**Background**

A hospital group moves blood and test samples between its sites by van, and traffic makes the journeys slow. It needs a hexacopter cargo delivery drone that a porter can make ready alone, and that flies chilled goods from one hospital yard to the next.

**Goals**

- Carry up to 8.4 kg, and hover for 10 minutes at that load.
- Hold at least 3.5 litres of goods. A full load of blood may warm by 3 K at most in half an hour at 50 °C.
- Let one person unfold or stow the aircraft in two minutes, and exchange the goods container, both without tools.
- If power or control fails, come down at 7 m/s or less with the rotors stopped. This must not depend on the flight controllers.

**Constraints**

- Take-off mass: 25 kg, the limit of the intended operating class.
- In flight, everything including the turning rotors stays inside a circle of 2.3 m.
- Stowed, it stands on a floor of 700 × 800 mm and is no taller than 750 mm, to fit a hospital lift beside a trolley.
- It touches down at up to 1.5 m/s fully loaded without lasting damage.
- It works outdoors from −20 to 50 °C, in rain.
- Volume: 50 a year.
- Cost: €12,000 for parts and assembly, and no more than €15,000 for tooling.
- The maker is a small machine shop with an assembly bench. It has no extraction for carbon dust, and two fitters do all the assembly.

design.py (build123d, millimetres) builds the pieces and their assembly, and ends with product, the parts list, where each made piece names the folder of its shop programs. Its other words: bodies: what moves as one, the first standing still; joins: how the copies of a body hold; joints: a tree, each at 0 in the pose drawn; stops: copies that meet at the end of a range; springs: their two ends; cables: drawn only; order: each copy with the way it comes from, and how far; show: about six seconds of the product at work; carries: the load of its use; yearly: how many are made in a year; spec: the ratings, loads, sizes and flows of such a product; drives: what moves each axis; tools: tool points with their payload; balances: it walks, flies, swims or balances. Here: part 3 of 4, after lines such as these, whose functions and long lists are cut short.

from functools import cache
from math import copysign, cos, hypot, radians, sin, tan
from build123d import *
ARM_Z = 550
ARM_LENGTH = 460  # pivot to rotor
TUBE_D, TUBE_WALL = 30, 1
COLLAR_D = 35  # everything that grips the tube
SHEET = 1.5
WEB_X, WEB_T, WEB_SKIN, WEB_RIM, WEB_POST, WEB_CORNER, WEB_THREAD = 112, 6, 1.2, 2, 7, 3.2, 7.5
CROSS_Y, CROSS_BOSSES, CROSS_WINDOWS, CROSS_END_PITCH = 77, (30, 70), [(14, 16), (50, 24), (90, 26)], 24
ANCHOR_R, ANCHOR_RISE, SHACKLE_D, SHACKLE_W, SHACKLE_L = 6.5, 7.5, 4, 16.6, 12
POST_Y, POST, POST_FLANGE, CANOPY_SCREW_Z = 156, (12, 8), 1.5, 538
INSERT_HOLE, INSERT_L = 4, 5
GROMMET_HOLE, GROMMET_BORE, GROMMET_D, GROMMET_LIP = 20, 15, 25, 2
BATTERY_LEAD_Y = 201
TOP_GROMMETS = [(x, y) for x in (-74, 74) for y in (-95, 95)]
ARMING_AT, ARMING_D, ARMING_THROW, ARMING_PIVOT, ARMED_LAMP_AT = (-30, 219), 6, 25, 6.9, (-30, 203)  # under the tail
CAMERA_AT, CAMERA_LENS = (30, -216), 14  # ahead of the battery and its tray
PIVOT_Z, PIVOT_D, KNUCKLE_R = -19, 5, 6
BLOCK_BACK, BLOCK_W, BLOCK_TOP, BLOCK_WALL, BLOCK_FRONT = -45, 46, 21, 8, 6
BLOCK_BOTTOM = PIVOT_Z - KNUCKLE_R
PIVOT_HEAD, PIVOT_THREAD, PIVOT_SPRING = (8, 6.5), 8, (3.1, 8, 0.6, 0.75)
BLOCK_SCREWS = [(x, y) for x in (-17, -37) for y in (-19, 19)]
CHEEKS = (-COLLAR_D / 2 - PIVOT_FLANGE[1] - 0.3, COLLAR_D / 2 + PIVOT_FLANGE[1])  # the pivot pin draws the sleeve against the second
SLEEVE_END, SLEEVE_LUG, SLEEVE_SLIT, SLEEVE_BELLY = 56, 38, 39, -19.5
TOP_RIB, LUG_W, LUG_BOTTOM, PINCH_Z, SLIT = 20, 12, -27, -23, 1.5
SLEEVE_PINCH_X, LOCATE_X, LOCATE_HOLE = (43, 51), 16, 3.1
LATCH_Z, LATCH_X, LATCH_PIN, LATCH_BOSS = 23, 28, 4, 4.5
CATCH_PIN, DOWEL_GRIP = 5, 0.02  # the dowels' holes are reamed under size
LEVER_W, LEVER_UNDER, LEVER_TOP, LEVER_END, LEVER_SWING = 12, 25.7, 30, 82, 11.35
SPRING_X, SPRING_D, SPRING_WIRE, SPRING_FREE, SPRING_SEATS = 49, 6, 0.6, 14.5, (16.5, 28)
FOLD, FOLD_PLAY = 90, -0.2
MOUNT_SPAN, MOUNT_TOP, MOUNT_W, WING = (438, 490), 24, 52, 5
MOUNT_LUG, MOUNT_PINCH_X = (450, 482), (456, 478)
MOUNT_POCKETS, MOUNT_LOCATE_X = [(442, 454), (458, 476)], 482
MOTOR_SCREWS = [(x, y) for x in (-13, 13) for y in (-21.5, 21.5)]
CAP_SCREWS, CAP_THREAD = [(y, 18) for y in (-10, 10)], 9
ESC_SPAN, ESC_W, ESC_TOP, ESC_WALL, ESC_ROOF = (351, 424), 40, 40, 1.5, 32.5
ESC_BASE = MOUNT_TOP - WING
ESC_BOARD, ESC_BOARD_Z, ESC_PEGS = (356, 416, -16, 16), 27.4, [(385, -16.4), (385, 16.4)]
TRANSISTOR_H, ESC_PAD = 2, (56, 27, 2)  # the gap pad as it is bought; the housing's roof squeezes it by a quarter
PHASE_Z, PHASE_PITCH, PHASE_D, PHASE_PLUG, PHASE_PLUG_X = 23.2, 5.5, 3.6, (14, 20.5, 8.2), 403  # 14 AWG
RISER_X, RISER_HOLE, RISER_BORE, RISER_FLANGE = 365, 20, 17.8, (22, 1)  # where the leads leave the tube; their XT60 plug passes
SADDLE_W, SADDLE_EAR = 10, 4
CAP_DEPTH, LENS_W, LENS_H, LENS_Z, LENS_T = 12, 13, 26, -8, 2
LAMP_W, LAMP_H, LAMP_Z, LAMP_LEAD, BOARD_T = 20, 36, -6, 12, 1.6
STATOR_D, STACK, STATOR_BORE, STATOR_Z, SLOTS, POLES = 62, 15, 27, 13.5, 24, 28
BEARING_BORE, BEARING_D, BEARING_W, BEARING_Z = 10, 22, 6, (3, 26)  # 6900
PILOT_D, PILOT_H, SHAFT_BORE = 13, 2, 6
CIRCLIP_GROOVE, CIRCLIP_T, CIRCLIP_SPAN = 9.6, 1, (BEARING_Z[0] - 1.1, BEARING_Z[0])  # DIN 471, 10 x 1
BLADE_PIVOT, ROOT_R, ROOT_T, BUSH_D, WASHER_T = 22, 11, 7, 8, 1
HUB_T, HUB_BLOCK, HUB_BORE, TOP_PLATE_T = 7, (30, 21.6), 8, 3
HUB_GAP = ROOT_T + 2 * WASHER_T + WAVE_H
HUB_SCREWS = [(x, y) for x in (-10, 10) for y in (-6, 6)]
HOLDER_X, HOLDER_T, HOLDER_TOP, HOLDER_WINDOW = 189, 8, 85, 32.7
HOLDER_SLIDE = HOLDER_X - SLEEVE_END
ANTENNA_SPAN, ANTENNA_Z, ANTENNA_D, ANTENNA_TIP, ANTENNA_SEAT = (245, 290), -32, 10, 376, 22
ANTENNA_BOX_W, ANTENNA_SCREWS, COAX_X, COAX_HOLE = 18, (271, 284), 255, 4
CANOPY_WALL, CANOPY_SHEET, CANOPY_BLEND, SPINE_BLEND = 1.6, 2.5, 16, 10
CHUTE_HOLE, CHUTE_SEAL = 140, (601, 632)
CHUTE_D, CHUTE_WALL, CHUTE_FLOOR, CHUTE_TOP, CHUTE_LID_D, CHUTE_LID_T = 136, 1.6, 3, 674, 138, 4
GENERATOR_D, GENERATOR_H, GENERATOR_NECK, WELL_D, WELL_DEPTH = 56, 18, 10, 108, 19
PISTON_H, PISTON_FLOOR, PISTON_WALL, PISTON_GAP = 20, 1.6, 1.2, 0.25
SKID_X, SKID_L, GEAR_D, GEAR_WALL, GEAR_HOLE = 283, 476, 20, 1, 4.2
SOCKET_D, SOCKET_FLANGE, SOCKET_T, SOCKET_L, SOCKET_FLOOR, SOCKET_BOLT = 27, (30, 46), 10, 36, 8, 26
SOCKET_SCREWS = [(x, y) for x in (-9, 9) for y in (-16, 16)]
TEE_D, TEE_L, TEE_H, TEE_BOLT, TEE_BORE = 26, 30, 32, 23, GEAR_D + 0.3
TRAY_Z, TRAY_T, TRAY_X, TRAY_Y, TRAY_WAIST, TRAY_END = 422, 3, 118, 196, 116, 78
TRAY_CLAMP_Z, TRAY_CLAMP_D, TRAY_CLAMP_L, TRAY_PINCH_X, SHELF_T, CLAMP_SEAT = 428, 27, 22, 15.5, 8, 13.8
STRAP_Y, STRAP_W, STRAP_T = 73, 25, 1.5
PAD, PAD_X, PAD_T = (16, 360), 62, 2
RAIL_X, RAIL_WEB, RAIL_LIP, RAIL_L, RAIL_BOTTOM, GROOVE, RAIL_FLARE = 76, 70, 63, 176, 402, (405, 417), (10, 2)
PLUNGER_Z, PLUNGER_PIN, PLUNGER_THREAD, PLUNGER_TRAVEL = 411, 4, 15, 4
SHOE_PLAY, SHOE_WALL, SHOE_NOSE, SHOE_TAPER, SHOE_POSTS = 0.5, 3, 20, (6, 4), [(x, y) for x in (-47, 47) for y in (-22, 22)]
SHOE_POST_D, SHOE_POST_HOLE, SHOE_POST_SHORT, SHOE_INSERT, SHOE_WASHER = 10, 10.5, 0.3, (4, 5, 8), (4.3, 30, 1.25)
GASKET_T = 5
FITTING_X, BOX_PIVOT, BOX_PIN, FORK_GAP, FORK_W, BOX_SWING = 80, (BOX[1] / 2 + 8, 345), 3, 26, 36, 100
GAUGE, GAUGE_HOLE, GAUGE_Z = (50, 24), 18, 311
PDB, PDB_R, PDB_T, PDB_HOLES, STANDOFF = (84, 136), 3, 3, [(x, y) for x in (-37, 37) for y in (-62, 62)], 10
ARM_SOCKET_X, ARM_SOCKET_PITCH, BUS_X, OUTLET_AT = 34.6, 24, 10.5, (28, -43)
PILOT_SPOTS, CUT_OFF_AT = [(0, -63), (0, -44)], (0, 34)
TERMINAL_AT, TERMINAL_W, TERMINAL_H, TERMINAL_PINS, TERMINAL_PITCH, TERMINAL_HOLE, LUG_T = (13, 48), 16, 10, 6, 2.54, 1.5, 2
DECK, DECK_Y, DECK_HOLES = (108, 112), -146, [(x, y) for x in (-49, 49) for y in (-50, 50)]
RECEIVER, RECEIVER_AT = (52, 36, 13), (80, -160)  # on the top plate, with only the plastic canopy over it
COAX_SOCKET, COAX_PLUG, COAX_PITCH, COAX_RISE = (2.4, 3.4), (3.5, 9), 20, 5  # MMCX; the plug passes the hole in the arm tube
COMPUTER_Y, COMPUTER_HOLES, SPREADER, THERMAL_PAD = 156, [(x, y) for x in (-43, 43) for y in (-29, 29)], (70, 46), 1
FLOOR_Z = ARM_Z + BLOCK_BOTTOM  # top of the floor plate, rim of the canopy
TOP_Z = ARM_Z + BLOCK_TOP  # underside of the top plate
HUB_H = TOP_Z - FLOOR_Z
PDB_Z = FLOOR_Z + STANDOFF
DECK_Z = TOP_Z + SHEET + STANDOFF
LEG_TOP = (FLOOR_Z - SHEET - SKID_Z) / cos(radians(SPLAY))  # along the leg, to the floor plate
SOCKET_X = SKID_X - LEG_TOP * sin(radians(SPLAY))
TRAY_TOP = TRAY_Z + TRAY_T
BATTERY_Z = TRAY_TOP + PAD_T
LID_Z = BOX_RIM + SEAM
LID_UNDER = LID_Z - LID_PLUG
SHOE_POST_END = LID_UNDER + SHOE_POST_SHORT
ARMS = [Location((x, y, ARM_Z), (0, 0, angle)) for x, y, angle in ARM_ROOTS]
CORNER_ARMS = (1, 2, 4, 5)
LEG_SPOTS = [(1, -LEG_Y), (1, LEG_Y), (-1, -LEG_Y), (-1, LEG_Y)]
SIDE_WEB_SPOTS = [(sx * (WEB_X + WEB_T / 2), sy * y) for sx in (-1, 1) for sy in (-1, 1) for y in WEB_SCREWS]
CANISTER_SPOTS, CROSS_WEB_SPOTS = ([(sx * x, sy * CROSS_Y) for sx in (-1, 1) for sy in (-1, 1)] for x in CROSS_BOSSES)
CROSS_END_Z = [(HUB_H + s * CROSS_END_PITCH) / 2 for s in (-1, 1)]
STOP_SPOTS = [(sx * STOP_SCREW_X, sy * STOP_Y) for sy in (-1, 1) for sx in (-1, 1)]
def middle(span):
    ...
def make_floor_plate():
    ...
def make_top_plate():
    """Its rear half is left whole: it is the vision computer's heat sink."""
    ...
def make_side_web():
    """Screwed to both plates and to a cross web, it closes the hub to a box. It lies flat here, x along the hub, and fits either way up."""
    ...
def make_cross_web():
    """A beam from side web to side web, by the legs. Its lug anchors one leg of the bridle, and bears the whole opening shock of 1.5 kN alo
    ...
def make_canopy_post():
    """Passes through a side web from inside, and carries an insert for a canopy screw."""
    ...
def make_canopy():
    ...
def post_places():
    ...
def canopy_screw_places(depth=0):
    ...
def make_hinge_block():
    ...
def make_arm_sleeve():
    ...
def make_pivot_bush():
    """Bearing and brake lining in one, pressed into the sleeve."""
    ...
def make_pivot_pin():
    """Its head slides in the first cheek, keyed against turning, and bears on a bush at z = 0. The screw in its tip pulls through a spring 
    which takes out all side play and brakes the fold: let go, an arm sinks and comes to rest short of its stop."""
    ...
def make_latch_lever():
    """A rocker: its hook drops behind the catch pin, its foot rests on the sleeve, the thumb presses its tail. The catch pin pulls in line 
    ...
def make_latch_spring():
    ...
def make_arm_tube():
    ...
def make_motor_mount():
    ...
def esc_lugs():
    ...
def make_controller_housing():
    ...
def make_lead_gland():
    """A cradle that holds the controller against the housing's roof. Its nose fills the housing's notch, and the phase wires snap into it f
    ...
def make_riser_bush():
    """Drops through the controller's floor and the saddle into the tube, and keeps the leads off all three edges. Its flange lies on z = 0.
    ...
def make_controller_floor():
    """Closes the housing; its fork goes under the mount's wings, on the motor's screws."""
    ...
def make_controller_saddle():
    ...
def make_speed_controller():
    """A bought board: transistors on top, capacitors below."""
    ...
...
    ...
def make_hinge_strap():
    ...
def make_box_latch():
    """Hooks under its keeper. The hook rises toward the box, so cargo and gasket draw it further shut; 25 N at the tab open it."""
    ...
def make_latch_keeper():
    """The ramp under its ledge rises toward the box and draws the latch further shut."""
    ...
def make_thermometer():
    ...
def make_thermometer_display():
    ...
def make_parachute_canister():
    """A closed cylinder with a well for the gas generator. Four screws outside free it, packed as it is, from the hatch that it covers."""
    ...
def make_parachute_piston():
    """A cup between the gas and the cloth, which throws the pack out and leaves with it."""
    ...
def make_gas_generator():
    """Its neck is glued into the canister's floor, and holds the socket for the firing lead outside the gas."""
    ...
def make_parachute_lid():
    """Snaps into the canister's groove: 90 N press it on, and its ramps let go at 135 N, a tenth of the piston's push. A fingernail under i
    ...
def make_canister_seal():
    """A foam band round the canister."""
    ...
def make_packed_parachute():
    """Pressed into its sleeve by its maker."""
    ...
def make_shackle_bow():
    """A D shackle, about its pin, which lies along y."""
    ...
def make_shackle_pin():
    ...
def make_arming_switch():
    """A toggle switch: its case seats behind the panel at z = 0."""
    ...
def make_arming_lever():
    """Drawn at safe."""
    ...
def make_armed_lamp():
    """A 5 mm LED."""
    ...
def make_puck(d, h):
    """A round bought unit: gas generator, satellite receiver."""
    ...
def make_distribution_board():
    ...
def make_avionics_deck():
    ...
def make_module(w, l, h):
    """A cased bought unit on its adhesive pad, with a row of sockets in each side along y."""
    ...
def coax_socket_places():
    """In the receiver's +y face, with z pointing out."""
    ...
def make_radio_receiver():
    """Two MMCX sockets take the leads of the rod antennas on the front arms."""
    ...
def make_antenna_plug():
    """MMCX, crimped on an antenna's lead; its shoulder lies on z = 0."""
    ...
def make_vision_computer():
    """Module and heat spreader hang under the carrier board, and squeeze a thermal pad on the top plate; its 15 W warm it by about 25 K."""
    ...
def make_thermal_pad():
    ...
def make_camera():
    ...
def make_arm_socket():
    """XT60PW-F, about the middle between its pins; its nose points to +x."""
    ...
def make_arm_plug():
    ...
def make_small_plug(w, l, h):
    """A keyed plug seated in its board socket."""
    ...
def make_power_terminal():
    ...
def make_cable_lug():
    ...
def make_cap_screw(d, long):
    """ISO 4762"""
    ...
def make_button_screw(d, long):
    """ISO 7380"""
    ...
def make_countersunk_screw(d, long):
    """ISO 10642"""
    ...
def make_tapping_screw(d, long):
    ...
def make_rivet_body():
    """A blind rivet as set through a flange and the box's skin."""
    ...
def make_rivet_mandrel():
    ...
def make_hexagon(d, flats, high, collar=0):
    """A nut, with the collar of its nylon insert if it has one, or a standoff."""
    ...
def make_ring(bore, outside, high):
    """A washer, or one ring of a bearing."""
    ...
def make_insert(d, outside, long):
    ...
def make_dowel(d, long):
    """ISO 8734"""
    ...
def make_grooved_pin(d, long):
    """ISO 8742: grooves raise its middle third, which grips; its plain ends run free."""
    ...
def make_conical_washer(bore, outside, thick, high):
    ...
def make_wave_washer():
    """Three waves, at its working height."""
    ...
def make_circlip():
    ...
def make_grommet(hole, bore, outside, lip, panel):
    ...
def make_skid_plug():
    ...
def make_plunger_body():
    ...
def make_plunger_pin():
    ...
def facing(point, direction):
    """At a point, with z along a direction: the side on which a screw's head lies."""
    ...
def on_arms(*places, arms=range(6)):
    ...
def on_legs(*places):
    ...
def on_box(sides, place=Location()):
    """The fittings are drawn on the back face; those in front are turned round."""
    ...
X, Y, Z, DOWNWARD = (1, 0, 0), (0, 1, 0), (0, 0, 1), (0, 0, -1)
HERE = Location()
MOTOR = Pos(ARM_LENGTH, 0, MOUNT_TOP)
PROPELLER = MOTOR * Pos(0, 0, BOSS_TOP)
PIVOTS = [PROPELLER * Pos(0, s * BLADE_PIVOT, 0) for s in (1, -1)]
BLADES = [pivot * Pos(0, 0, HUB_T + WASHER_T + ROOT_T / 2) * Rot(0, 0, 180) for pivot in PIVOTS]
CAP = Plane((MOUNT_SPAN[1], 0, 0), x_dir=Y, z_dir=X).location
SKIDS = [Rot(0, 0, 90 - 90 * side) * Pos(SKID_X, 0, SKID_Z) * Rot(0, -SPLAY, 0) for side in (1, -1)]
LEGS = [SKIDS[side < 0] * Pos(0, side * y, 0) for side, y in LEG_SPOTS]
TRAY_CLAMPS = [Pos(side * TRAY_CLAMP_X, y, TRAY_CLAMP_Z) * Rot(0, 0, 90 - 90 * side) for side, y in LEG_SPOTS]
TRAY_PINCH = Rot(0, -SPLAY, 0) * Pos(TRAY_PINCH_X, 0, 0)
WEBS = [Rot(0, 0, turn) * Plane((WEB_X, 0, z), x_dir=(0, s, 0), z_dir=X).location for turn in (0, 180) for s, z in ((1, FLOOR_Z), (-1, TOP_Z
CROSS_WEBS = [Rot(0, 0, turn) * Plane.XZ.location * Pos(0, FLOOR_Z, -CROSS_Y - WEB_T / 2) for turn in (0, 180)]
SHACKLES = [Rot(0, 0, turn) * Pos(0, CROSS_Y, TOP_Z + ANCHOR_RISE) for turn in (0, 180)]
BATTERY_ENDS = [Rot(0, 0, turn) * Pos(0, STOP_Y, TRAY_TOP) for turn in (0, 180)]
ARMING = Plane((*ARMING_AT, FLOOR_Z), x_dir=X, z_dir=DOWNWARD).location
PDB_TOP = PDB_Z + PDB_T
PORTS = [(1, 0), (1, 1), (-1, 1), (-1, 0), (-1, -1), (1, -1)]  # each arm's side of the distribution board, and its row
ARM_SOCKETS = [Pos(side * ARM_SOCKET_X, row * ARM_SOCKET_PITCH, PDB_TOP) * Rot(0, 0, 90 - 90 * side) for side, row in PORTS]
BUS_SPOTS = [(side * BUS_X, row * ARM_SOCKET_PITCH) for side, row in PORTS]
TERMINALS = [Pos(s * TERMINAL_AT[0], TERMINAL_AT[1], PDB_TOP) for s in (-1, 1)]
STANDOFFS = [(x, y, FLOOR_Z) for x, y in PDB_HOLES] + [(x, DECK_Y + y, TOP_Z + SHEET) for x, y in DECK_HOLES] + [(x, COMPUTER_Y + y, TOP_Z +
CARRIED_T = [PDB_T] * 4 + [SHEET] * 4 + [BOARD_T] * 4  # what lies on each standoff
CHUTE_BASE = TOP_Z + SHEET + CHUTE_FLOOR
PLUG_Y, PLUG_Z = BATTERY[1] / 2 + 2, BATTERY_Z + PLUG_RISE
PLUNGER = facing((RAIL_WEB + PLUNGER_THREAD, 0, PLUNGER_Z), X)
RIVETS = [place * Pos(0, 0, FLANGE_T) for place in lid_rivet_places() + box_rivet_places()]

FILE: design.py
CONTROLLER, CONTROLLER_AT = (40, 54, 15), [(s * 22, DECK_Y + 24) for s in (-1, 1)]
POWER_MODULE, POWER_MODULE_Y = (54, 40, 15), -125
RADIO = Pos(*RECEIVER_AT, TOP_Z + SHEET) * Rot(0, 0, 90)
ANTENNA_PLUGS = [RADIO * place for place in coax_socket_places()]
MODEM, MODEM_AT = (40, 62, 13), (-48, 130)
TRIGGER, TRIGGER_Y = (56, 28, 14), 104
RADAR, RADAR_AT = (56, 14, 36), (16, 221)
GNSS_D, GNSS_H, GNSS_Y = 46, 14, DECK_Y - 30

if __name__ == "__main__":
    block, sleeve, lever, spring, pivot_pin, tube = make_hinge_block(), make_arm_sleeve(), make_latch_lever(), make_latch_spring(), make_pivot_pin(), make_arm_tube()
    mount, housing, esc_floor, saddle, esc = make_motor_mount(), make_controller_housing(), make_controller_floor(), make_controller_saddle(), make_speed_controller()
    cap, lens, lamp, holder, antenna_clamp, antenna = make_lamp_cap(), make_lamp_lens(), make_lamp_board(), make_blade_holder(), make_antenna_clamp(), make_antenna()
    base, stator, magnets, bell, shaft, circlip = make_motor_base(), make_stator(), make_magnet_ring(), make_motor_bell(), make_motor_shaft(), make_circlip()
    prop_hub, prop_plate, bush, blade_ccw, blade_cw = make_propeller_hub(), make_propeller_plate(), make_blade_bush(), make_blade_ccw(), make_blade_cw()
    leg, skid, foot, socket, tee, tray_clamp, skid_plug = make_leg(), make_skid(), make_foot(), make_leg_socket(), make_skid_tee(), make_tray_clamp(), make_skid_plug()
    web, cross_web, post, strap, rail = make_side_web(), make_cross_web(), make_canopy_post(), make_battery_strap(), make_carrier_rail()
    pivot_bush, pivot_spring, riser_bush, phase_plug = make_pivot_bush(), make_conical_washer(*PIVOT_SPRING), make_riser_bush(), make_phase_plug()
    shackle, shackle_pin, pilot_plug, antenna_plug = make_shackle_bow(), make_shackle_pin(), make_small_plug(13.3, 4.3, 7), make_antenna_plug()
    grommet, coax_grommet = make_grommet(GROMMET_HOLE, GROMMET_BORE, GROMMET_D, GROMMET_LIP, SHEET), make_grommet(COAX_HOLE, 2.5, 6.5, 1.2, TUBE_WALL)
    fork, hinge_strap, box_latch, keeper, rivet, mandrel = make_box_fork(), make_hinge_strap(), make_box_latch(), make_latch_keeper(), make_rivet_body(), make_rivet_mandrel()
    arm_socket, arm_plug, bus_plug, terminal, lug = make_arm_socket(), make_arm_plug(), make_small_plug(4.3, 7, 7), make_power_terminal(), make_cable_lug()
    controller, radar, gland, pad, esc_pad = make_module(*CONTROLLER), make_module(*RADAR), make_lead_gland(), make_battery_pad(), make_controller_pad()
    outer_ring, inner_ring = make_ring(14.3, BEARING_D, BEARING_W), make_ring(BEARING_BORE, 13.8, BEARING_W)
    washer_3, washer_4, washer_6, washer_8, wave_6 = (make_ring(*size) for size in ((3.2, 7, 0.5), (4.3, 9, 0.8), (6.4, 12, 1.6), (8.4, 16, WASHER_T), (6.4, 12, 0.5)))
    insert, shoe_insert, shoe_washer, wave_8 = make_insert(3, INSERT_HOLE, INSERT_L), make_insert(*SHOE_INSERT), make_ring(*SHOE_WASHER), make_wave_washer()
    catch_pin, latch_pin, box_pin = make_dowel(CATCH_PIN, 45), make_dowel(LATCH_PIN, TOP_RIB), make_grooved_pin(BOX_PIN, FORK_W - 1)
    button_3x6, button_3x8, button_4x8, button_4x20, button_4x35, button_6x10 = (make_button_screw(*size) for size in ((3, 6), (3, 8), (4, 8), (4, 20), (4, 35), (6, 10)))
    cap_3x12, cap_3x16, cap_3x25, cap_4x20 = (make_cap_screw(*size) for size in ((3, 12), (3, 16), (3, 25), (4, 20)))
    flat_3x10, tap_29x16 = make_countersunk_screw(3, 10), make_tapping_screw(2.9, 16)
    nut_3, nut_4, standoff = make_hexagon(3, 5.5, 2.4, 1.6), make_hexagon(4, 7, 3.2, 1.8), make_hexagon(3, 5.5, STANDOFF)
    LEFT = (0, -1, 0)

    assembly = Compound(children=[
        Pos(0, 0, FLOOR_Z - SHEET) * make_floor_plate(),  # Floor plate-1
        Pos(0, 0, TOP_Z) * make_top_plate(),  # Top plate-1
        *[place * web for place in WEBS],  # Side web
        *[place * cross_web for place in CROSS_WEBS],  # Cross web
        *[facing((x, y, FLOOR_Z - SHEET), DOWNWARD) * button_3x8 for x, y in SIDE_WEB_SPOTS + CROSS_WEB_SPOTS + CANISTER_SPOTS],  # Lower web screw, thread lock
        *[Pos(x, y, TOP_Z + SHEET) * button_3x8 for x, y in SIDE_WEB_SPOTS + CROSS_WEB_SPOTS],  # Upper web screw, thread lock
        *[place * Pos(CROSS_Y, z, WEB_SKIN) * button_3x8 for place in WEBS for z in CROSS_END_Z],  # Web end screw, thread lock
        *[place * Pos(0, 0, CANOPY_SCREW_Z) * post for place in post_places()],  # Canopy post
        *[place * insert for place in canopy_screw_places(CANOPY_WALL + 0.2)],  # Post insert
        make_canopy(),  # Canopy-1
        *[place * washer_3 for place in canopy_screw_places()],  # Canopy washer
        *[place * button_3x8 for place in canopy_screw_places(-0.5)],  # Canopy screw, nylon patch
        *[Pos(*at) * grommet for at in [(0, BATTERY_LEAD_Y, FLOOR_Z), *((x, y, TOP_Z + SHEET) for x, y in TOP_GROMMETS)]],  # Grommet
        *[place * block for place in ARMS],  # Hinge block
        *[place * button_3x8 for place in on_arms(*[facing((x, y, BLOCK_BOTTOM - SHEET), DOWNWARD) for x, y in BLOCK_SCREWS], *[Pos(x, y, BLOCK_TOP + SHEET) for x, y in BLOCK_SCREWS])],  # Block screw, thread lock
        *[place * pivot_pin for place in on_arms(Plane((0, -CHEEKS[1], PIVOT_Z), x_dir=(-1, 0, 0), z_dir=LEFT).location)],  # Pivot pin
        *[place * pivot_spring for place in on_arms(facing((0, BLOCK_W / 2, PIVOT_Z), Y))],  # Pivot spring washer
        *[place * button_3x8 for place in on_arms(facing((0, BLOCK_W / 2 + PIVOT_SPRING[3], PIVOT_Z), Y))],  # Pivot screw, thread lock
        *[place * pivot_bush for place in on_arms(*[facing((0, s * COLLAR_D / 2, PIVOT_Z), (0, s, 0)) for s in (-1, 1)])],  # Pivot bush
        *[place * catch_pin for place in on_arms(facing((0, -22.5, LATCH_Z), Y))],  # Catch pin
        *[place * sleeve for place in ARMS],  # Arm sleeve
        *[place * tube for place in ARMS],  # Arm tube
        *[place * button_3x6 for place in on_arms(facing((LOCATE_X, 0, SLEEVE_BELLY), DOWNWARD))],  # Locating screw, thread lock
        *[place * cap_3x12 for place in on_arms(*[facing((x, -LUG_W / 2, PINCH_Z), LEFT) for x in SLEEVE_PINCH_X + MOUNT_PINCH_X])],  # Pinch screw, thread lock
        *[place * lever for place in ARMS],  # Latch lever
        *[place * latch_pin for place in on_arms(facing((LATCH_X, -TOP_RIB / 2, LATCH_Z), Y))],  # Latch pin
        *[place * spring for place in on_arms(Pos(SPRING_X, 0, SPRING_SEATS[0]))],  # Latch spring
        *[place * coax_grommet for place in on_arms(facing((COAX_X, 0, -TUBE_D / 2), DOWNWARD), arms=CORNER_ARMS)],  # Antenna grommet
        *[place * antenna_clamp for place in on_arms(HERE, arms=CORNER_ARMS)],  # Antenna clamp
        *[place * antenna for place in on_arms(facing((ANTENNA_SPAN[1] - ANTENNA_SEAT, 0, ANTENNA_Z), X), arms=CORNER_ARMS)],  # Antenna
        *[place * tap_29x16 for place in on_arms(*[facing((x, -ANTENNA_BOX_W / 2, PINCH_Z + 1), LEFT) for x in ANTENNA_SCREWS], arms=CORNER_ARMS)],  # Antenna screw
        *[place * mount for place in ARMS],  # Motor mount
        *[place * cap_3x12 for place in on_arms(Pos(MOUNT_LOCATE_X, 0, MOUNT_TOP))],  # Mount screw, thread lock
        *[place * saddle for place in ARMS],  # Controller saddle
        *[place * esc_floor for place in on_arms(Pos(0, 0, ESC_BASE - SHEET))],  # Controller floor
        *[place * housing for place in ARMS],  # Controller housing
        *[place * esc for place in ARMS],  # Speed controller
        *[place * esc_pad for place in on_arms(Pos(middle(ESC_SPAN), 0, ESC_BOARD_Z + BOARD_T + TRANSISTOR_H))],  # Controller pad
        *[place * gland for place in ARMS],  # Lead gland
        *[place * riser_bush for place in on_arms(Pos(RISER_X, 0, ESC_BASE))],  # Riser bush
        *[place * phase_plug for place in on_arms(Pos(PHASE_PLUG_X, 0, PHASE_Z))],  # Phase plug
        *[place * cap_3x12 for place in on_arms(*[facing((x, y, ESC_BASE - SHEET - SADDLE_EAR), DOWNWARD) for x, y in esc_lugs()[:2]])],  # Saddle screw, thread lock
        *[place * button_3x8 for place in on_arms(*[facing((x, y, ESC_BASE - SHEET), DOWNWARD) for x, y in esc_lugs()[2:]])],  # Housing screw, thread lock
        *[place * base for place in on_arms(MOTOR)],  # Motor base
        *[place * cap_3x12 for place in on_arms(*[facing((ARM_LENGTH + x, y, ESC_BASE - SHEET), DOWNWARD) for x, y in MOTOR_SCREWS])],  # Motor screw, thread lock
        *[place * stator for place in on_arms(MOTOR)],  # Stator
        *[place * outer_ring for place in on_arms(*[MOTOR * Pos(0, 0, z) for z in BEARING_Z])],  # Bearing outer ring
        *[place * inner_ring for place in on_arms(*[MOTOR * Pos(0, 0, z) for z in BEARING_Z])],  # Bearing inner ring
        *[place * shaft for place in on_arms(MOTOR)],  # Motor shaft
        *[place * circlip for place in on_arms(MOTOR * Pos(0, 0, BEARING_Z[0] - CIRCLIP_T))],  # Shaft circlip
        *[place * bell for place in on_arms(MOTOR)],  # Motor bell
        *[place * magnets for place in on_arms(MOTOR)],  # Magnet ring
        *[place * prop_hub for place in on_arms(PROPELLER)],  # Propeller hub

        *[place * prop_plate for place in on_arms(PROPELLER * Pos(0, 0, HUB_T + HUB_GAP))],  # Propeller plate
        *[place * cap_3x25 for place in on_arms(*[PROPELLER * Pos(x, y, HUB_T + HUB_GAP + TOP_PLATE_T) for x, y in HUB_SCREWS])],  # Hub screw, thread lock
        *[place * bush for place in on_arms(*[pivot * Pos(0, 0, HUB_T + HUB_GAP / 2) for pivot in PIVOTS])],  # Blade bush
        *[place * washer_8 for place in on_arms(*[pivot * Pos(0, 0, z) for pivot in PIVOTS for z in (HUB_T, HUB_T + WASHER_T + ROOT_T)])],  # Blade washer
        *[place * wave_8 for place in on_arms(*[pivot * Pos(0, 0, HUB_T + ROOT_T + 2 * WASHER_T) for pivot in PIVOTS])],  # Blade wave washer
        *[place * button_4x20 for place in on_arms(*[pivot * Pos(0, 0, HUB_T + HUB_GAP + TOP_PLATE_T) for pivot in PIVOTS])],  # Blade screw, thread lock
        *[place * blade_ccw for place in on_arms(*BLADES, arms=(0, 2, 4))],  # Blade CCW
        *[place * blade_cw for place in on_arms(*BLADES, arms=(1, 3, 5))],  # Blade CW
        *[place * holder for place in on_arms(Plane((HOLDER_X, 0, 0), x_dir=Y, z_dir=X).location)],  # Blade holder
        *[place * cap for place in on_arms(CAP)],  # Lamp cap
        *[place * lens for place in on_arms(CAP * Pos(0, LENS_Z, CAP_DEPTH - LENS_T))],  # Lamp lens
        *[place * lamp for place in on_arms(CAP * Pos(0, LAMP_Z, 0))],  # Lamp board
        *[place * cap_3x12 for place in on_arms(*[CAP * Pos(y, z, 5) for y, z in CAP_SCREWS])],  # Lamp screw, thread lock
        *[place * socket for place in on_legs(Pos(0, 0, LEG_TOP))],  # Leg socket
        *[Pos(side * SOCKET_X + x, leg_y + y, FLOOR_Z) * button_4x8 for side, leg_y in LEG_SPOTS for x, y in SOCKET_SCREWS],  # Socket screw, thread lock
        *[place * leg for place in LEGS],  # Leg
        *[place * tee for place in LEGS],  # Skid tee
        *[place * skid for place in SKIDS],  # Skid
        *[place * facing((0, s * SKID_L / 2, 0), (0, -s, 0)) * foot for place in SKIDS for s in (-1, 1)],  # Foot
        *[place * facing((0, s * SKID_L / 2, 0), (0, s, 0)) * skid_plug for place in SKIDS for s in (-1, 1)],  # Skid plug
        *[place * button_4x35 for place in on_legs(facing((0, (1 - TEE_D) / 2, LEG_TOP - SOCKET_BOLT), LEFT), facing((0, -(TEE_D + 1) / 2, TEE_BOLT), LEFT), facing(((TEE_D + 1) / 2, 0, 0), X))],  # Gear bolt
        *[place * nut_4 for place in on_legs(facing((0, (TEE_D - 1) / 2, LEG_TOP - SOCKET_BOLT), Y), facing((0, (TEE_D + 1) / 2, TEE_BOLT), Y), facing((-(TEE_D + 1) / 2, 0, 0), (-1, 0, 0)))],  # Gear nut
        *[place * tray_clamp for place in TRAY_CLAMPS],  # Tray clamp
        *[place * TRAY_PINCH * facing((0, -6, 0), LEFT) * cap_3x16 for place in TRAY_CLAMPS],  # Clamp screw
        *[place * TRAY_PINCH * facing((0, 6, 0), Y) * nut_3 for place in TRAY_CLAMPS],  # Clamp nut
        *[place * facing((0, -CLAMP_SEAT, 0), LEFT) * button_4x35 for place in TRAY_CLAMPS],  # Clamp bolt
        *[place * facing((0, CLAMP_SEAT, 0), Y) * nut_4 for place in TRAY_CLAMPS],  # Clamp bolt nut
        Pos(0, 0, TRAY_Z) * make_battery_tray(),  # Battery tray-1
        *[facing((x, y, TRAY_Z - SHELF_T), DOWNWARD) * washer_4 for x, y in tray_screw_spots()],  # Tray washer
        *[facing((x, y, TRAY_Z - SHELF_T - 0.8), DOWNWARD) * cap_4x20 for x, y in tray_screw_spots()],  # Tray screw
        *[Pos(x, y, TRAY_TOP) * nut_4 for x, y in tray_screw_spots()],  # Tray nut
        *[Pos(s * PAD_X, 0, TRAY_TOP) * pad for s in (-1, 1)],  # Battery pad
        BATTERY_ENDS[0] * make_battery_stop(),  # Battery stop-1
        BATTERY_ENDS[1] * make_battery_lip(),  # Battery lip-1
        *[facing((x, y, TRAY_TOP), DOWNWARD) * insert for x, y in STOP_SPOTS],  # Stop insert
        *[facing((x, y, TRAY_Z), DOWNWARD) * button_3x8 for x, y in STOP_SPOTS],  # Stop screw, nylon patch
        Pos(0, 0, BATTERY_Z) * make_battery(),  # Battery-1
        Plane((0, PLUG_Y, PLUG_Z), x_dir=X, z_dir=Y).location * make_battery_plug(),  # Battery plug-1
        Plane((0, PLUG_Y, PLUG_Z), x_dir=X, z_dir=Y).location * make_plug_boot(),  # Plug boot-1
        Pos(0, BATTERY_LEAD_Y, FLOOR_Z + GROMMET_LIP) * make_lead_tie(),  # Lead tie-1
        *[Pos(0, s * STRAP_Y, BATTERY_Z) * strap for s in (-1, 1)],  # Battery strap
        *[Rot(0, 0, turn) * rail for turn in (0, 180)],  # Carrier rail
        *[Pos(x, y, TRAY_TOP) * flat_3x10 for x, y in rail_screw_spots()],  # Rail screw, thread lock
        PLUNGER * make_plunger_body(),  # Plunger body-1
        PLUNGER * make_plunger_pin(),  # Plunger pin-1
        facing((RAIL_X, 0, PLUNGER_Z), X) * make_hexagon(8, 13, 4),  # Plunger nut-1
        make_box_shoe(),  # Box shoe-1
        make_box_lid(),  # Box lid-1
        make_lid_foam(),  # Lid foam-1
        *[facing((x, y, SHOE_POST_END), DOWNWARD) * shoe_insert for x, y in SHOE_POSTS],  # Shoe insert
        *[facing((x, y, LID_UNDER), DOWNWARD) * shoe_washer for x, y in SHOE_POSTS],  # Shoe washer
        *[facing((x, y, LID_UNDER - SHOE_WASHER[2]), DOWNWARD) * button_4x8 for x, y in SHOE_POSTS],  # Shoe screw, nylon patch
        Pos(0, 0, LID_Z - GASKET_T) * make_box_gasket(),  # Box gasket-1
        make_box_body(),  # Box body-1
        make_box_foam(),  # Box foam-1
        *[place * fork for place in on_box((-1, 1))],  # Box fork
        *[place * box_pin for place in on_box((-1, 1), Plane((0, *BOX_PIVOT), x_dir=Z, z_dir=X).location)],  # Box pin
        *[place * box_latch for place in on_box((-1,))],  # Box latch
        *[place * keeper for place in on_box((-1,))],  # Latch keeper
        *[place * hinge_strap for place in on_box((1,))],  # Hinge strap
        *[place * rivet for place in RIVETS],  # Box rivet
        *[place * mandrel for place in RIVETS],  # Rivet mandrel
        face_place(-1, 0, GAUGE_Z) * make_thermometer(),  # Thermometer-1
        face_place(-1, 0, GAUGE_Z) * make_thermometer_display(),  # Thermometer display-1
        Pos(0, 0, TOP_Z + SHEET) * make_parachute_canister(),  # Parachute canister-1
        *[Pos(x, y, CHUTE_BASE) * cap_3x12 for x, y in CANISTER_SPOTS],  # Canister screw, thread lock
        Pos(0, 0, CHUTE_BASE - WELL_DEPTH) * make_gas_generator(),  # Gas generator-1
        Pos(0, 0, CHUTE_BASE) * make_parachute_piston(),  # Parachute piston-1
        Pos(0, 0, CHUTE_BASE + PISTON_FLOOR) * make_packed_parachute(),  # Packed parachute-1
        Pos(0, 0, CHUTE_TOP - CHUTE_LID_T) * make_parachute_lid(),  # Parachute lid-1
        Pos(0, 0, CHUTE_SEAL[0]) * make_canister_seal(),  # Canister seal-1
        *[place * shackle for place in SHACKLES],  # Bridle shackle
        *[place * facing((0, -SHACKLE_W / 2, 0), LEFT) * shackle_pin for place in SHACKLES],  # Shackle pin, thread lock
        ARMING * make_arming_switch(),  # Arming switch-1
        ARMING * make_arming_lever(),  # Arming lever-1
        ARMING * Pos(0, 0, SHEET) * make_hexagon(ARMING_D, 10, 3),  # Switch nut-1
        facing((*ARMED_LAMP_AT, FLOOR_Z + 1), DOWNWARD) * make_armed_lamp(),  # Armed lamp-1
        *[Pos(*at) * standoff for at in STANDOFFS],  # Standoff
        *[facing((x, y, z - SHEET), DOWNWARD) * button_3x6 for x, y, z in STANDOFFS],  # Standoff screw, thread lock
        *[Pos(x, y, z + STANDOFF + t) * button_3x6 for (x, y, z), t in zip(STANDOFFS, CARRIED_T)],  # Board screw, thread lock
        Pos(0, 0, PDB_Z) * make_distribution_board(),  # Distribution board-1
        *[place * arm_socket for place in ARM_SOCKETS],  # Arm socket
        *[place * arm_plug for place in ARM_SOCKETS],  # Arm plug
        *[Pos(x, y, PDB_TOP) * bus_plug for x, y in BUS_SPOTS],  # Bus connector
        *[Pos(x, y, PDB_TOP) * pilot_plug for x, y in PILOT_SPOTS],  # Pilot connector
        Pos(*CUT_OFF_AT, PDB_TOP) * make_small_plug(5.8, 4.3, 7),  # Cut-off connector-1
        Pos(*OUTLET_AT, PDB_TOP) * make_small_plug(10.2, 5.2, 16),  # Avionics connector-1
        *[place * terminal for place in TERMINALS],  # Power terminal
        *[place * Pos(0, 0, TERMINAL_H) * lug for place in TERMINALS],  # Cable lug
        *[place * Pos(0, 0, TERMINAL_H + LUG_T) * washer_6 for place in TERMINALS],  # Terminal washer
        *[place * Pos(0, 0, TERMINAL_H + LUG_T + 1.6) * wave_6 for place in TERMINALS],  # Terminal wave washer
        *[place * Pos(0, 0, TERMINAL_H + LUG_T + 2.1) * button_6x10 for place in TERMINALS],  # Terminal screw
        Pos(0, POWER_MODULE_Y, FLOOR_Z) * make_module(*POWER_MODULE),  # Power module-1
        RADIO * make_radio_receiver(),  # Radio receiver-1
        *[place * antenna_plug for place in ANTENNA_PLUGS],  # Antenna plug
        Pos(*MODEM_AT, FLOOR_Z) * make_module(*MODEM),  # Modem-1
        Pos(*CAMERA_AT, FLOOR_Z) * make_camera(),  # Camera-1
        *[Pos(s * RADAR_AT[0], s * RADAR_AT[1], FLOOR_Z) * radar for s in (-1, 1)],  # Radar
        Pos(0, DECK_Y, DECK_Z) * make_avionics_deck(),  # Avionics deck-1
        *[Pos(x, y, DECK_Z + SHEET) * controller for x, y in CONTROLLER_AT],  # Flight controller
        Pos(0, GNSS_Y, DECK_Z + SHEET) * make_puck(GNSS_D, GNSS_H),  # Satellite receiver-1
        Pos(0, COMPUTER_Y, TOP_Z + SHEET) * make_thermal_pad(),  # Thermal pad-1
        Pos(0, COMPUTER_Y, DECK_Z) * make_vision_computer(),  # Vision computer-1
        Pos(0, TRIGGER_Y, TOP_Z + SHEET) * make_module(*TRIGGER),  # Parachute trigger-1
    ])


def made(name, material, finish, **more):
    return {name: {"folder": name.lower().replace(" ", "_"), "material": material, "finish": finish, **more}}


def bought(name, what, finish=None, grams=None, material=None, **more):
    return {name: {"bought": what, **{k: v for k, v in dict(finish=finish, grams=grams, material=material).items() if v}, **more}}


def thread(male, d, pitch, start, end):
    return {"male": male, "d": d, "pitch": pitch, "from": [0, 0, start], "to": [0, 0, end]}


def copies(name, k=0, count=1):
    """The names of the k-th run of count copies."""
    return [f"{name}-{k * count + i + 1}" for i in range(count)]


def one(name, k=0):
    return f"{name}-{k + 1}"


def spot(frame, x, y, z):
    return [round(v, 3) for v in (frame * Pos(x, y, z)).position]


def way(frame, x, y, z):
    return [round(v, 6) for v in (frame * Pos(x, y, z)).position - frame.position]


def put(names, direction=None, travel=None, frame=HERE, **more):
    names = [names] if isinstance(names, str) else list(names)
    return {"put": names, **({"from": way(frame, *direction), "travel": travel} if direction else {}), **more}


def group(name, steps, direction, travel, frame=HERE):
    return [{"group": name, "steps": steps}, put("@" + name, direction, travel, frame)]


def lead(d, finish, *points):
    return {"d": d, "finish": finish, "through": [[body, list(at), list(along)] for body, at, along in points]}


def hub_lead(d, finish, *points):
    return lead(d, finish, *[("frame", at, along) for at, along in points])


AL, AL_HARD, STAINLESS, BLACK = "aluminium 6061-T6", "aluminium 7075-T6", "stainless steel 304", "#26282b anodised aluminium"
PRINTED, WHITE, DARK = "#222426 plastic", "#f0efec plastic", "blackened steel"
MOTOR_KIT = "frameless brushless outrunner motor 6215, 180 KV, 24N28P, 44.4 V, 60 A, sensorless"
PLUNGER_UNIT, GAUGE_UNIT = "index plunger M8x1, pin 4, travel 4, no rest position", "panel thermometer, LCD, snap-in, with a rear probe and its own coin cell"
RIVET_UNIT, ARMING_UNIT = "blind rivet 4 x 10, dome, aluminium, grip 5 to 6.5", "miniature toggle switch with two changeover poles, 3 A, bush M6 x 0.75"
BLADE_UNIT = "folding propeller blade 24 x 8.8, {}, carbon-filled nylon, 7000 rpm, sold in matched and balanced pairs"
PIECES = [
    made("Floor plate", AL_HARD, BLACK), made("Top plate", AL_HARD, BLACK), made("Side web", AL_HARD, BLACK), made("Cross web", AL_HARD, BLACK), made("Canopy post", "PA12", PRINTED),
    made("Canopy", "ASA", "#14805f plastic"), made("Hinge block", AL, BLACK), made("Arm sleeve", AL, BLACK), made("Pivot pin", "stainless steel 303", "stainless steel"),
    made("Pivot bush", "phenolic laminate", "#3a2a20 plastic"), made("Riser bush", "PA12", PRINTED), made("Battery stop", "PA12", PRINTED), made("Battery lip", "PA12", PRINTED),
    made("Latch lever", AL_HARD, BLACK), made("Latch spring", STAINLESS, "stainless steel"), made("Arm tube", AL, BLACK), made("Antenna clamp", "PA12", PRINTED),
    made("Motor mount", AL, BLACK), made("Controller saddle", "PA12", PRINTED), made("Controller floor", AL_HARD, BLACK), made("Lead gland", "PA12", PRINTED), made("Controller housing", AL, "#36383b anodised aluminium"),
    made("Motor base", AL, BLACK), made("Motor shaft", "stainless steel 303", "stainless steel"), made("Motor bell", AL_HARD, BLACK),
    made("Propeller hub", AL_HARD, BLACK), made("Propeller plate", AL_HARD, BLACK), made("Blade bush", "stainless steel 303", "stainless steel"),
    made("Blade holder", "rubber EPDM", "black rubber"), made("Plug boot", "rubber EPDM", "black rubber"),
    made("Lamp cap", "PA12", "#e62a44 plastic"), made("Lamp lens", "acrylic", "#f4f0ee plastic"), made("Lamp board", "FR4", "white"),
    made("Leg socket", AL, BLACK), made("Leg", AL_HARD, BLACK), made("Skid tee", "PA12", PRINTED), made("Skid", AL_HARD, BLACK), made("Foot", "foam", "#3a3b3d foam"),
    made("Tray clamp", "PA12", PRINTED), made("Battery tray", AL, BLACK), made("Battery pad", "foam", "black foam"), made("Carrier rail", AL, BLACK), made("Box shoe", "PA12", PRINTED),
    made("Box lid", "HDPE", WHITE), made("Box body", "HDPE", "#0d4278 plastic"), made("Box gasket", "foam", "grey foam"), made("Box fork", "PA12", WHITE),
    made("Box latch", "PA12", WHITE), made("Latch keeper", "PA12", WHITE), made("Hinge strap", "PA12", WHITE),
    made("Parachute canister", "PA12", "#303235 plastic"), made("Parachute piston", "PA12", PRINTED), made("Parachute lid", "PA12", "#4a4b4d plastic"), made("Canister seal", "foam", "black foam"),
    made("Distribution board", "FR4", "green"), made("Avionics deck", AL_HARD, BLACK),
    *[bought(f"Blade {hand}", BLADE_UNIT.format(hand), "#38393b plastic", 35, "PA6 with 30% carbon fibre") for hand in ("CCW", "CW")],
    *[bought(f"{name} screw, thread lock", "ISO7380 M3x8", DARK) for name in ("Lower web", "Upper web", "Web end", "Block", "Housing")],
    *[bought(name, "ISO7380 M3x8", "stainless steel") for name in ("Canopy screw, nylon patch", "Stop screw, nylon patch", "Pivot screw, thread lock")],
    *[bought(name, "ISO4762 M3x12", DARK) for name in ("Pinch screw, thread lock", "Saddle screw, thread lock", "Motor screw, thread lock", "Lamp screw, thread lock", "Canister screw, thread lock", "Mount screw, thread lock")],
    *[bought(name, "ISO7380 M3x6", DARK) for name in ("Standoff screw, thread lock", "Board screw, thread lock", "Locating screw, thread lock")],
    bought("Hub screw, thread lock", "ISO4762 M3x25", DARK), bought("Blade screw, thread lock", "ISO7380 M4x20", "stainless steel"),
    bought("Socket screw, thread lock", "ISO7380 M4x8", DARK), bought("Gear bolt", "ISO7380 M4x35", DARK), bought("Gear nut", "ISO10511 M4", DARK), bought("Clamp screw", "ISO4762 M3x16", DARK),
    bought("Clamp nut", "ISO10511 M3", DARK), bought("Tray screw", "ISO4762 M4x20", DARK), bought("Tray nut", "ISO10511 M4", DARK), bought("Rail screw, thread lock", "ISO10642 M3x10", DARK), bought("Terminal screw", "ISO7380 M6x10"),
    bought("Clamp bolt", "ISO7380 M4x35", DARK), bought("Clamp bolt nut", "ISO10511 M4", DARK), bought("Stop insert", "INSERT M3x5"), bought("Switch nut", "ISO4035 M6x0.75"),
    bought("Antenna screw", "TAPPING 2.9x16", DARK), bought("Post insert", "INSERT M3x5"), bought("Blade washer", "plastic washer M8, 8.4 x 16 x 1, thin, nylon", "black plastic", 0.17, "PA6"),
    bought("Pivot spring washer", "serrated conical spring washer NF E 25-511 M3, 3.1 x 8 x 0.6", "stainless steel", 0.2, "stainless spring steel", flexible=True),
    bought("Blade wave washer", "wave spring washer 8 x 14 x 0.15, for 8 mm shaft, 25 N", "stainless steel", 0.12, "spring steel", flexible=True), bought("Tray washer", "ISO7089 M4", DARK),
    bought("Canopy washer", "NYLON M3", "black plastic"), bought("Terminal washer", "ISO7089 M6"), bought("Terminal wave washer", "DIN137 M6"),
    bought("Catch pin", "hardened dowel pin 5 m6 x 45, stainless C1, ISO 8734", "stainless steel", 6.9, "hardened stainless steel 420"),
    bought("Latch pin", "hardened dowel pin 4 m6 x 20, stainless C1, ISO 8734", "stainless steel", 2, "hardened stainless steel 420"), bought("Plunger nut", "ISO4035 M8x1"),
    bought("Bearing outer ring", "BEARING 6900"), bought("Bearing inner ring", "BEARING 6900"),
    bought("Box pin", "grooved pin ISO 8742 3 x 35, centre grooves, stainless A1", "stainless steel", 1.9, "stainless steel 303"),
    bought("Shoe insert", "INSERT M4x8"), bought("Shoe screw, nylon patch", "ISO7380 M4x8", "stainless steel"),
    bought("Shoe washer", "penny washer M4, 4.3 x 30 x 1.25, stainless A2", "stainless steel", 6.8, "stainless steel 304"),
    bought("Box rivet", RIVET_UNIT, "aluminium", 0.38, "aluminium AlMg3.5", set=True), bought("Rivet mandrel", RIVET_UNIT, "zinc steel", 0.5, "mild steel"),
    bought("Shaft circlip", "shaft circlip DIN 471 10 x 1, groove 9.6 x 1.1", "blackened spring steel", 0.4, "spring steel"),
    bought("Stator", MOTOR_KIT, "copper", 195, "copper on silicon steel"), bought("Magnet ring", MOTOR_KIT, BLACK, 112, "steel and neodymium magnets"),
    bought("Speed controller", "field-oriented brushless speed controller 80 A, 6S to 14S, PWM input, MR60 phase socket, with 5 V lamp output", "green", 42, "FR4"),
    bought("Controller pad", "thermal gap pad 56 x 27 x 2, 3 W/mK, ultra soft, self-adhesive", "grey rubber", 8, "silicone"),
    bought("Phase plug", "cable plug MR60-M, 3 poles, 30 A, 60 A peak", "#f0b020 plastic", 4, "PA6"),
    bought("Antenna", "rod antenna 10 x 108 with coaxial lead, for 5G and 2.4 GHz", "black plastic", 12, "TPE"),
    bought("Antenna plug", "coaxial cable plug MMCX, straight, 50 ohm, for RG178", "gold", 0.6, "brass"),
    bought("Grommet", "rubber grommet for a 20 mm hole, 20 x 15, 1.5 mm panel", "black rubber", 1.9, "rubber", flexible=True),
    bought("Antenna grommet", "rubber grommet for a 4 mm hole, 4 x 2.5, 1 mm panel", "black rubber", 0.1, "rubber", flexible=True),
    bought("Lead tie", "cable tie 3.6 x 140, nylon, 180 N", "black plastic", 0.4, "PA6", flexible=True),
    bought("Skid plug", "ribbed end plug for round tube 20 x 1", "black plastic", 2, "LDPE"),
    bought("Battery", "lithium polymer battery 12S 44.4 V 16 Ah 25C, cased, with protection board, thermistor and fuse", "#26292c plastic", 4500, "lithium cells in ABS"),
    bought("Battery plug", "anti-spark battery plug, 10 mm contacts, 180 A, 300 A peak, leads potted in", "black plastic", 45, "PA6"),
    bought("Battery strap", "hook-and-loop battery strap 25 x 600", "black fabric", 14, "fabric"),
    bought("Plunger body", PLUNGER_UNIT, "zinc steel", 6, "zinc steel", threads=[thread(True, 8, 1, -1, -PLUNGER_THREAD)]), bought("Plunger pin", PLUNGER_UNIT, "black", 6, "steel pin, blackened, with a pa6 knob"),
    bought("Box foam", "two-part polyurethane resin, poured, foams to 35 kg/m3", "#e6d9a8 foam", 84, "polyurethane resin foam"), bought("Lid foam", "two-part polyurethane resin, poured, foams to 35 kg/m3, for the lid", "#e6d9a8 foam", 68, "polyurethane resin foam"),
    bought("Thermometer", GAUGE_UNIT, WHITE, 14, "ABS"), bought("Thermometer display", GAUGE_UNIT, "#1c2622 plastic", 1, "glass"),
    bought("Gas generator", "parachute gas generator, electrically fired", "aluminium", 90, "aluminium"),
    bought("Packed parachute", "press-packed rescue parachute 13.5 m2 for 28 kg, with a two-leg aramid bridle", "#f08a24 fabric", 720, "fabric"),
    bought("Bridle shackle", "D shackle 4 mm, stainless A4, breaks at 6 kN", "stainless steel", 6, "stainless steel 316",
           threads=[{"male": False, "d": 4, "pitch": 0.7, "from": [0, SHACKLE_W / 2 - SHACKLE_D - 0.6, 0], "to": [0, SHACKLE_W / 2, 0]}]),
    bought("Shackle pin, thread lock", "countersunk M4 pin of the D shackle", "stainless steel", 1.8, "stainless steel 316", threads=[thread(True, 4, 0.7, 5.5 - SHACKLE_W, -SHACKLE_W)]),
    bought("Arming switch", ARMING_UNIT, "chrome", 5, "brass and PA6", threads=[thread(True, ARMING_D, 0.75, 0, 9)]), bought("Arming lever", ARMING_UNIT, "chrome", 0.7, "brass"),
    bought("Armed lamp", "LED 5", "#e0281e plastic"), bought("Thermal pad", "thermal gap pad 70 x 46 x 1, 3 W/mK, self-adhesive", "grey rubber", 9, "silicone"),
    bought("Parachute trigger", "parachute trigger unit with tilt and free-fall sensors, buzzer, remote input, open-drain motor cut-off and its own rechargeable cell with 5 V output", "#c8382c plastic", 35, "ABS"),
    bought("Standoff", "brass spacer M3 x 10, 5.5 across flats, tapped through", "brass", 1.7, "brass", threads=[thread(False, 3, 0.5, 0, STANDOFF / 2), thread(False, 3, 0.5, STANDOFF, STANDOFF / 2)]),
    bought("Arm socket", "board socket XT60PW-F, 60 A peak", "#f0b020 plastic", 5, "PA6"), bought("Arm plug", "cable plug XT60H-M, 60 A peak", "#f0b020 plastic", 5, "PA6"),
    *[bought(f"{name} connector", f"connector JST GH, {pins} pins, socket with its plug", "white plastic", grams, "PA6") for name, pins, grams in (("Bus", 3, 0.4), ("Pilot", 8, 0.8), ("Cut-off", 2, 0.3))],
    bought("Avionics connector", "connector XT30UPB, socket with its plug", "#f0b020 plastic", 3, "PA6"),
    bought("Power terminal", "press-fit screw terminal M6, 16 x 16, 36 pins, 350 A", "tin", 22, "brass", threads=[thread(False, 6, 1, TERMINAL_H, 0)]),
    bought("Cable lug", "tubular cable lug 10 mm2, M6", "tin", 3.6, "copper"),
    bought("Power module", "power module 12S to 12 V 5 A and twice 5 V 3 A, with voltage sensing and a CAN hub", "black plastic", 60, "aluminium"),
    bought("Radio receiver", "radio control and telemetry receiver 2.4 GHz, 5 V", "black plastic", 30, "ABS"), bought("Modem", "5G modem, USB, 5 V", "grey plastic", 45, "ABS"),
    bought("Camera", "global shutter camera module with low-profile lens, USB, 5 V", "black plastic", 14, "ABS"), bought("Radar", "obstacle radar 77 GHz, CAN, 12 V", "grey plastic", 40, "ABS"),
    bought("Flight controller", "flight controller with IMU and barometer, PWM outputs, CAN, 5 V", "black plastic", 50, "aluminium"), bought("Satellite receiver", "GNSS receiver with compass, CAN, 5 V", "white plastic", 32, "ABS"),
    bought("Vision computer", "vision computer module with carrier board and heat spreader, 12 V 15 W", "dark grey paint", 130, "aluminium"),
]

bodies = {"frame": []}
joins, joints, stops, springs, drives, cables, arm_steps, propeller_steps = ([] for _ in range(8))
holders_off, blades_open, spin, latches_pressed, arms_down = {}, {}, {}, {}, {}
RED_WIRE, BLACK_WIRE, GREY_WIRE = "#c8281e rubber", "black rubber", "grey rubber"
WINDOW_Z = FLOOR_Z + HUB_H / 2

for k, frame in enumerate(ARMS):
    n, sense, corner = k + 1, 1 - 2 * (k % 2), CORNER_ARMS.index(k) if k in CORNER_ARMS else None
    arm, rotor, latch, holder_body = f"arm {n}", f"rotor {n}", f"latch {n}", f"holder {n}"
    blades = copies("Blade CCW" if sense > 0 else "Blade CW", k // 2, 2)
    outer, inner, pinch, washers = copies("Bearing outer ring", k, 2), copies("Bearing inner ring", k, 2), copies("Pinch screw, thread lock", k, 4), copies("Blade washer", k, 4)
    aerial = [one("Antenna clamp", corner), one("Antenna", corner), one("Antenna grommet", corner), *copies("Antenna screw", corner, 2)] if corner is not None else []
    bushes = copies("Pivot bush", k, 2)
    own = lambda *names: [one(name, k) for name in names]

    bodies[arm] = [*own("Arm sleeve", "Arm tube", "Locating screw, thread lock", "Latch pin", "Latch spring", "Motor mount", "Controller saddle", "Controller floor", "Controller housing", "Speed controller",
                        "Controller pad", "Lead gland", "Riser bush", "Phase plug", "Mount screw, thread lock", "Motor base", "Stator", "Lamp cap", "Lamp lens", "Lamp board"), *pinch, *outer, *aerial, *bushes,
                   *copies("Saddle screw, thread lock", k, 2), *copies("Housing screw, thread lock", k, 2), *copies("Motor screw, thread lock", k, 4), *copies("Lamp screw, thread lock", k, 2)]
    bodies[latch] = own("Latch lever")
    bodies[holder_body] = own("Blade holder")
    bodies[rotor] = [*own("Motor shaft", "Shaft circlip", "Motor bell", "Magnet ring", "Propeller hub", "Propeller plate"), *inner, *washers,
                     *copies("Hub screw, thread lock", k, 4), *copies("Blade bush", k, 2), *copies("Blade wave washer", k, 2), *copies("Blade screw, thread lock", k, 2)]

    joins += [[*own(a, b), how] for a, b, how in (
        ("Arm sleeve", "Arm tube", "clamp"), ("Motor mount", "Arm tube", "clamp"), ("Catch pin", "Hinge block", "press"), ("Latch pin", "Arm sleeve", "press"),
        ("Stator", "Motor base", "press"), ("Magnet ring", "Motor bell", "press"), ("Motor shaft", "Motor bell", "press"), ("Shaft circlip", "Motor shaft", "snap"), ("Lamp lens", "Lamp cap", "glue"),
        ("Controller pad", "Speed controller", "glue"))]
    joins += [[name, one("Arm sleeve", k), "press"] for name in bushes]
    joins += [[*own("Phase plug", "Speed controller"), "press"]]  # plugged in by hand, and held by its sprung contacts
    joins += [[ring, one("Motor base", k), "press"] for ring in outer]
    joins += [[ring, one("Motor shaft", k), "press"] for ring in inner]  # a push fit, shut in between the bell and the circlip
    joins += [[aerial[0], other, "clamp"] for other in (one("Arm tube", k), aerial[1])] + [[aerial[2], one("Arm tube", k), "snap"]] if aerial else []

    holders_off[holder_body], latches_pressed[latch], arms_down[f"fold {n}"], spin[rotor] = HOLDER_SLIDE, LEVER_SWING, FOLD, sense * 1440
    opened = {f"blade {n}a": -90, f"blade {n}b": 90}
    blades_open |= opened
    joints += [
        {"name": f"fold {n}", "type": "hinge", "on": "frame", "moves": arm, "at": spot(frame, 0, 0, PIVOT_Z), "axis": way(frame, *Y), "range": [FOLD_PLAY, FOLD],
         "after": {latch: LEVER_SWING}, "holds_by": own("Latch lever", "Catch pin")},
        {"name": latch, "type": "hinge", "on": arm, "moves": latch, "at": spot(frame, LATCH_X, 0, LATCH_Z), "axis": way(frame, *Y), "range": [0, LEVER_SWING]},
        {"name": holder_body, "type": "slide", "on": arm, "moves": holder_body, "at": spot(frame, HOLDER_X, 0, 0), "axis": way(frame, -1, 0, 0), "range": [0, HOLDER_SLIDE],
         "holds_by": own("Blade holder", "Arm tube")},
        {"name": rotor, "type": "hinge", "on": arm, "moves": rotor, "at": spot(frame, ARM_LENGTH, 0, MOUNT_TOP), "axis": Z, "after": {holder_body: HOLDER_SLIDE, **opened}}]
    for i, (name, angle) in enumerate(opened.items()):
        bodies[name] = [blades[i]]
        joints.append({"name": name, "type": "hinge", "on": rotor, "moves": name, "at": spot(frame * BLADES[i], 0, 0, 0), "axis": Z, "range": sorted([0, 2 * angle]),
                       "after": {holder_body: HOLDER_SLIDE}, "holds_by": [blades[i], washers[2 * i + 1]]})
    stops += [{"joint": f"fold {n}", "at": at, "between": own("Arm sleeve", "Hinge block")} for at in (FOLD_PLAY, FOLD)]
    stops += [{"joint": latch, "at": 0, "between": own("Latch lever", "Arm sleeve")}, {"joint": latch, "at": LEVER_SWING, "between": own("Latch lever", "Arm tube")}]
    stops += [{"joint": holder_body, "at": at, "between": [one("Blade holder", k), other]} for at, other in ((0, blades[sense < 0]), (HOLDER_SLIDE, one("Arm sleeve", k)))]
    springs.append({"copy": one("Latch spring", k), "from": [arm, spot(frame, SPRING_X, 0, SPRING_SEATS[0])], "to": [latch, spot(frame, SPRING_X, 0, SPRING_SEATS[1])]})
    drives.append({"joint": rotor, "by": own("Stator", "Magnet ring"), "rated": 1.6, "peak": 3.2, "speed": 36000, "brake": False})  # 0.053 N m per A, at 30 and 60 A

    # Leads: from the distribution board through the hinge and the tube, and up into the controller. They snake in the tube, which gives the 30 mm that the fold takes.
    side, row = PORTS[k]
    on_arm = lambda at, along, body=arm: (body, spot(frame, *at), way(frame, *along))
    snake = lambda y, bends: [on_arm((45 + 35 * i, y, 8 - 16 * (i % 2)), X) for i in range(bends)]
    for d, finish, offset_y in ((3.6, RED_WIRE, 3.7), (3.6, BLACK_WIRE, -3.7), (2, GREY_WIRE, 0)):
        if offset_y:
            start = [("frame", spot(ARM_SOCKETS[k], 27.6, offset_y, 4.1), (side, 0, 0))]
        else:
            x, y = BUS_SPOTS[k]
            start = [("frame", (x, y, PDB_TOP + 7), Z), ("frame", (x + side * 6.5, y, PDB_TOP + 13.5), (side, 0, 0)), ("frame", (side * 55, y, PDB_TOP + 13.5), (side, 0, 0))]
        if row:
            x = side * CROSS_WINDOWS[2][0] - row * offset_y
            start += [("frame", (x, row * 54, WINDOW_Z), (0, row, 0)), ("frame", (x, row * 100, WINDOW_Z), (0, row, 0)), ("frame", (x - side * 36, row * 165, ARM_Z), (0, row, 0))]
        else:
            start += [on_arm((-58, offset_y, 5 if offset_y else 8), X, "frame")]
        cables.append(lead(d, finish, *start, on_arm((-22, offset_y, 0), X, "frame"), on_arm((12, offset_y, 0), X), *snake(offset_y, 8), on_arm((RISER_X - 14, offset_y, 0), X),
                           on_arm((RISER_X - 1, offset_y, 13), Z), on_arm((RISER_X - 1, offset_y, ESC_BOARD_Z), Z)))
    for i in (-1, 0, 1):
        y = i * PHASE_PITCH
        cables.append(lead(PHASE_D, BLACK_WIRE, on_arm((PHASE_PLUG_X + PHASE_PLUG[0], y, PHASE_Z), X), on_arm((ARM_LENGTH - 33, y, PHASE_Z), X), on_arm((ARM_LENGTH - 22, y, MOUNT_TOP + STATOR_Z - 3), Z)))
    cables.append(lead(1.8, GREY_WIRE, on_arm((RISER_X + 4, 0, ESC_BOARD_Z), DOWNWARD), on_arm((RISER_X + 4, 0, 8), DOWNWARD), on_arm((RISER_X + 16, 0, 0), X), on_arm((MOUNT_SPAN[1], 0, LAMP_Z + LAMP_LEAD), X)))
    if aerial:  # the front antennas serve the radio receiver, the rear ones the modem
        if row < 0:  # under the deck and down through the middle of the top plate's window
            x, y, z = spot(ANTENNA_PLUGS[side < 0], 0, 0, COAX_PLUG[1])
            start = [("frame", (x, y, z), (-1, 0, 0)), ("frame", (20, y, z), (-1, 0, 0)), ("frame", (10, y, TOP_Z - 4), DOWNWARD), ("frame", (10 + side * 16, y - 6, ARM_Z + 4), (side, -0.5, -0.3))]
        else:
            start = [("frame", (MODEM_AT[0] + side * 10, MODEM_AT[1] + MODEM[1] / 2, FLOOR_Z + 9), Y)] + [("frame", (0, 186, ARM_Z + 12), X)] * (side > 0)
        cables.append(lead(1.8, BLACK_WIRE, *start, on_arm((-45, 3, -6), X, "frame"), on_arm((-22, 7.5, -4), X, "frame"), on_arm((12, 7.5, -4), X), *snake(7.5, 6), on_arm((COAX_X - 7, 0, -5.5), X),
                           on_arm((COAX_X, 0, -12.5), DOWNWARD), on_arm((COAX_X, 0, ANTENNA_Z + 8), DOWNWARD), on_arm((COAX_X + 8, 0, ANTENNA_Z), X), on_arm((ANTENNA_SPAN[1] - ANTENNA_SEAT, 0, ANTENNA_Z), X)))

    step = lambda names, direction=None, travel=None: put(names, direction, travel, frame)
    built = lambda name, steps, direction, travel: group(f"{name} {n}", steps, direction, travel, frame)
    BACK, SIDE = (-1, 0, 0), (0, -1, 0)
    arm_steps += built("arm", [
        step(own("Arm sleeve")), step(bushes[0], SIDE, 10), step(bushes[1], Y, 10), *built("block", [step(own("Hinge block")), step(own("Catch pin"), SIDE, 50)], BACK, 20),
        step(own("Pivot pin"), SIDE, 55), step(own("Pivot spring washer"), Y, 10), step(own("Pivot screw, thread lock"), Y, 15), step(own("Latch spring"), Z, 20), step(own("Latch lever"), Z, 20), step(own("Latch pin"), SIDE, 25),
        step(own("Arm tube"), X, 90), step(own("Locating screw, thread lock"), DOWNWARD, 20), step(pinch[:2], SIDE, 25), step(own("Blade holder"), X, 320),
        *([step(aerial[2], DOWNWARD, 10), step(aerial[0], X, 260), step(aerial[1], X, 30), step(aerial[3:], SIDE, 25)] if aerial else []),
        step(own("Controller saddle"), X, 160), step(own("Controller floor"), Z, 10), step(own("Motor mount"), X, 60), step(own("Mount screw, thread lock"), Z, 20), step(pinch[2:], SIDE, 25), step(own("Riser bush"), Z, 15),
        # A tube through the empty lower seat backs the upper inner ring while the shaft goes in; the lower bearing follows under a sleeve that bears on both its rings
        *built("motor", [step(own("Motor base")), step([outer[1], inner[1]], Z, 10), step(own("Stator"), Z, 25),
                         *built("bell", [step(own("Motor bell")), step(own("Motor shaft"), Z, 45), step(own("Magnet ring"), DOWNWARD, 10)], Z, 40),
                         step([outer[0], inner[0]], DOWNWARD, 15), step(own("Shaft circlip"), DOWNWARD, 10)], Z, 20),
        step(copies("Motor screw, thread lock", k, 4), DOWNWARD, 25),
        *built("controller", [step(own("Speed controller")), step(own("Controller pad"), Z, 10), step(own("Phase plug"), X, 15), step(own("Lead gland"), DOWNWARD, 15)], Z, 20), step(own("Controller housing"), Z, 20),
        step(copies("Housing screw, thread lock", k, 2), DOWNWARD, 40), step(copies("Saddle screw, thread lock", k, 2), DOWNWARD, 30),
        *built("lamp", [step(own("Lamp cap")), step(own("Lamp lens"), X, 10), step(own("Lamp board"), BACK, 10)], X, 20), step(copies("Lamp screw, thread lock", k, 2), X, 20)], Z, 20)
    propeller_steps += [{"group": f"propeller {n}", "steps": [step(own("Propeller hub")), step(copies("Blade bush", k, 2), Z, 15), step(washers[::2], Z, 15), *[step(blade, Z, 25) for blade in blades[::-sense]], step(washers[1::2], Z, 15),
                                           step(copies("Blade wave washer", k, 2), Z, 15), step(own("Propeller plate"), Z, 10), step(copies("Blade screw, thread lock", k, 2), Z, 25)]}]
    propeller_steps += [{"put": [f"@propeller {n}"], "path": [[0, 0, PILOT_H + 0.2], way(frame, 25, 0, 0), [0, 0, 20]]}, step(copies("Hub screw, thread lock", k, 4), Z, 30)]

# Landing gear, tray and battery
gear_steps = []
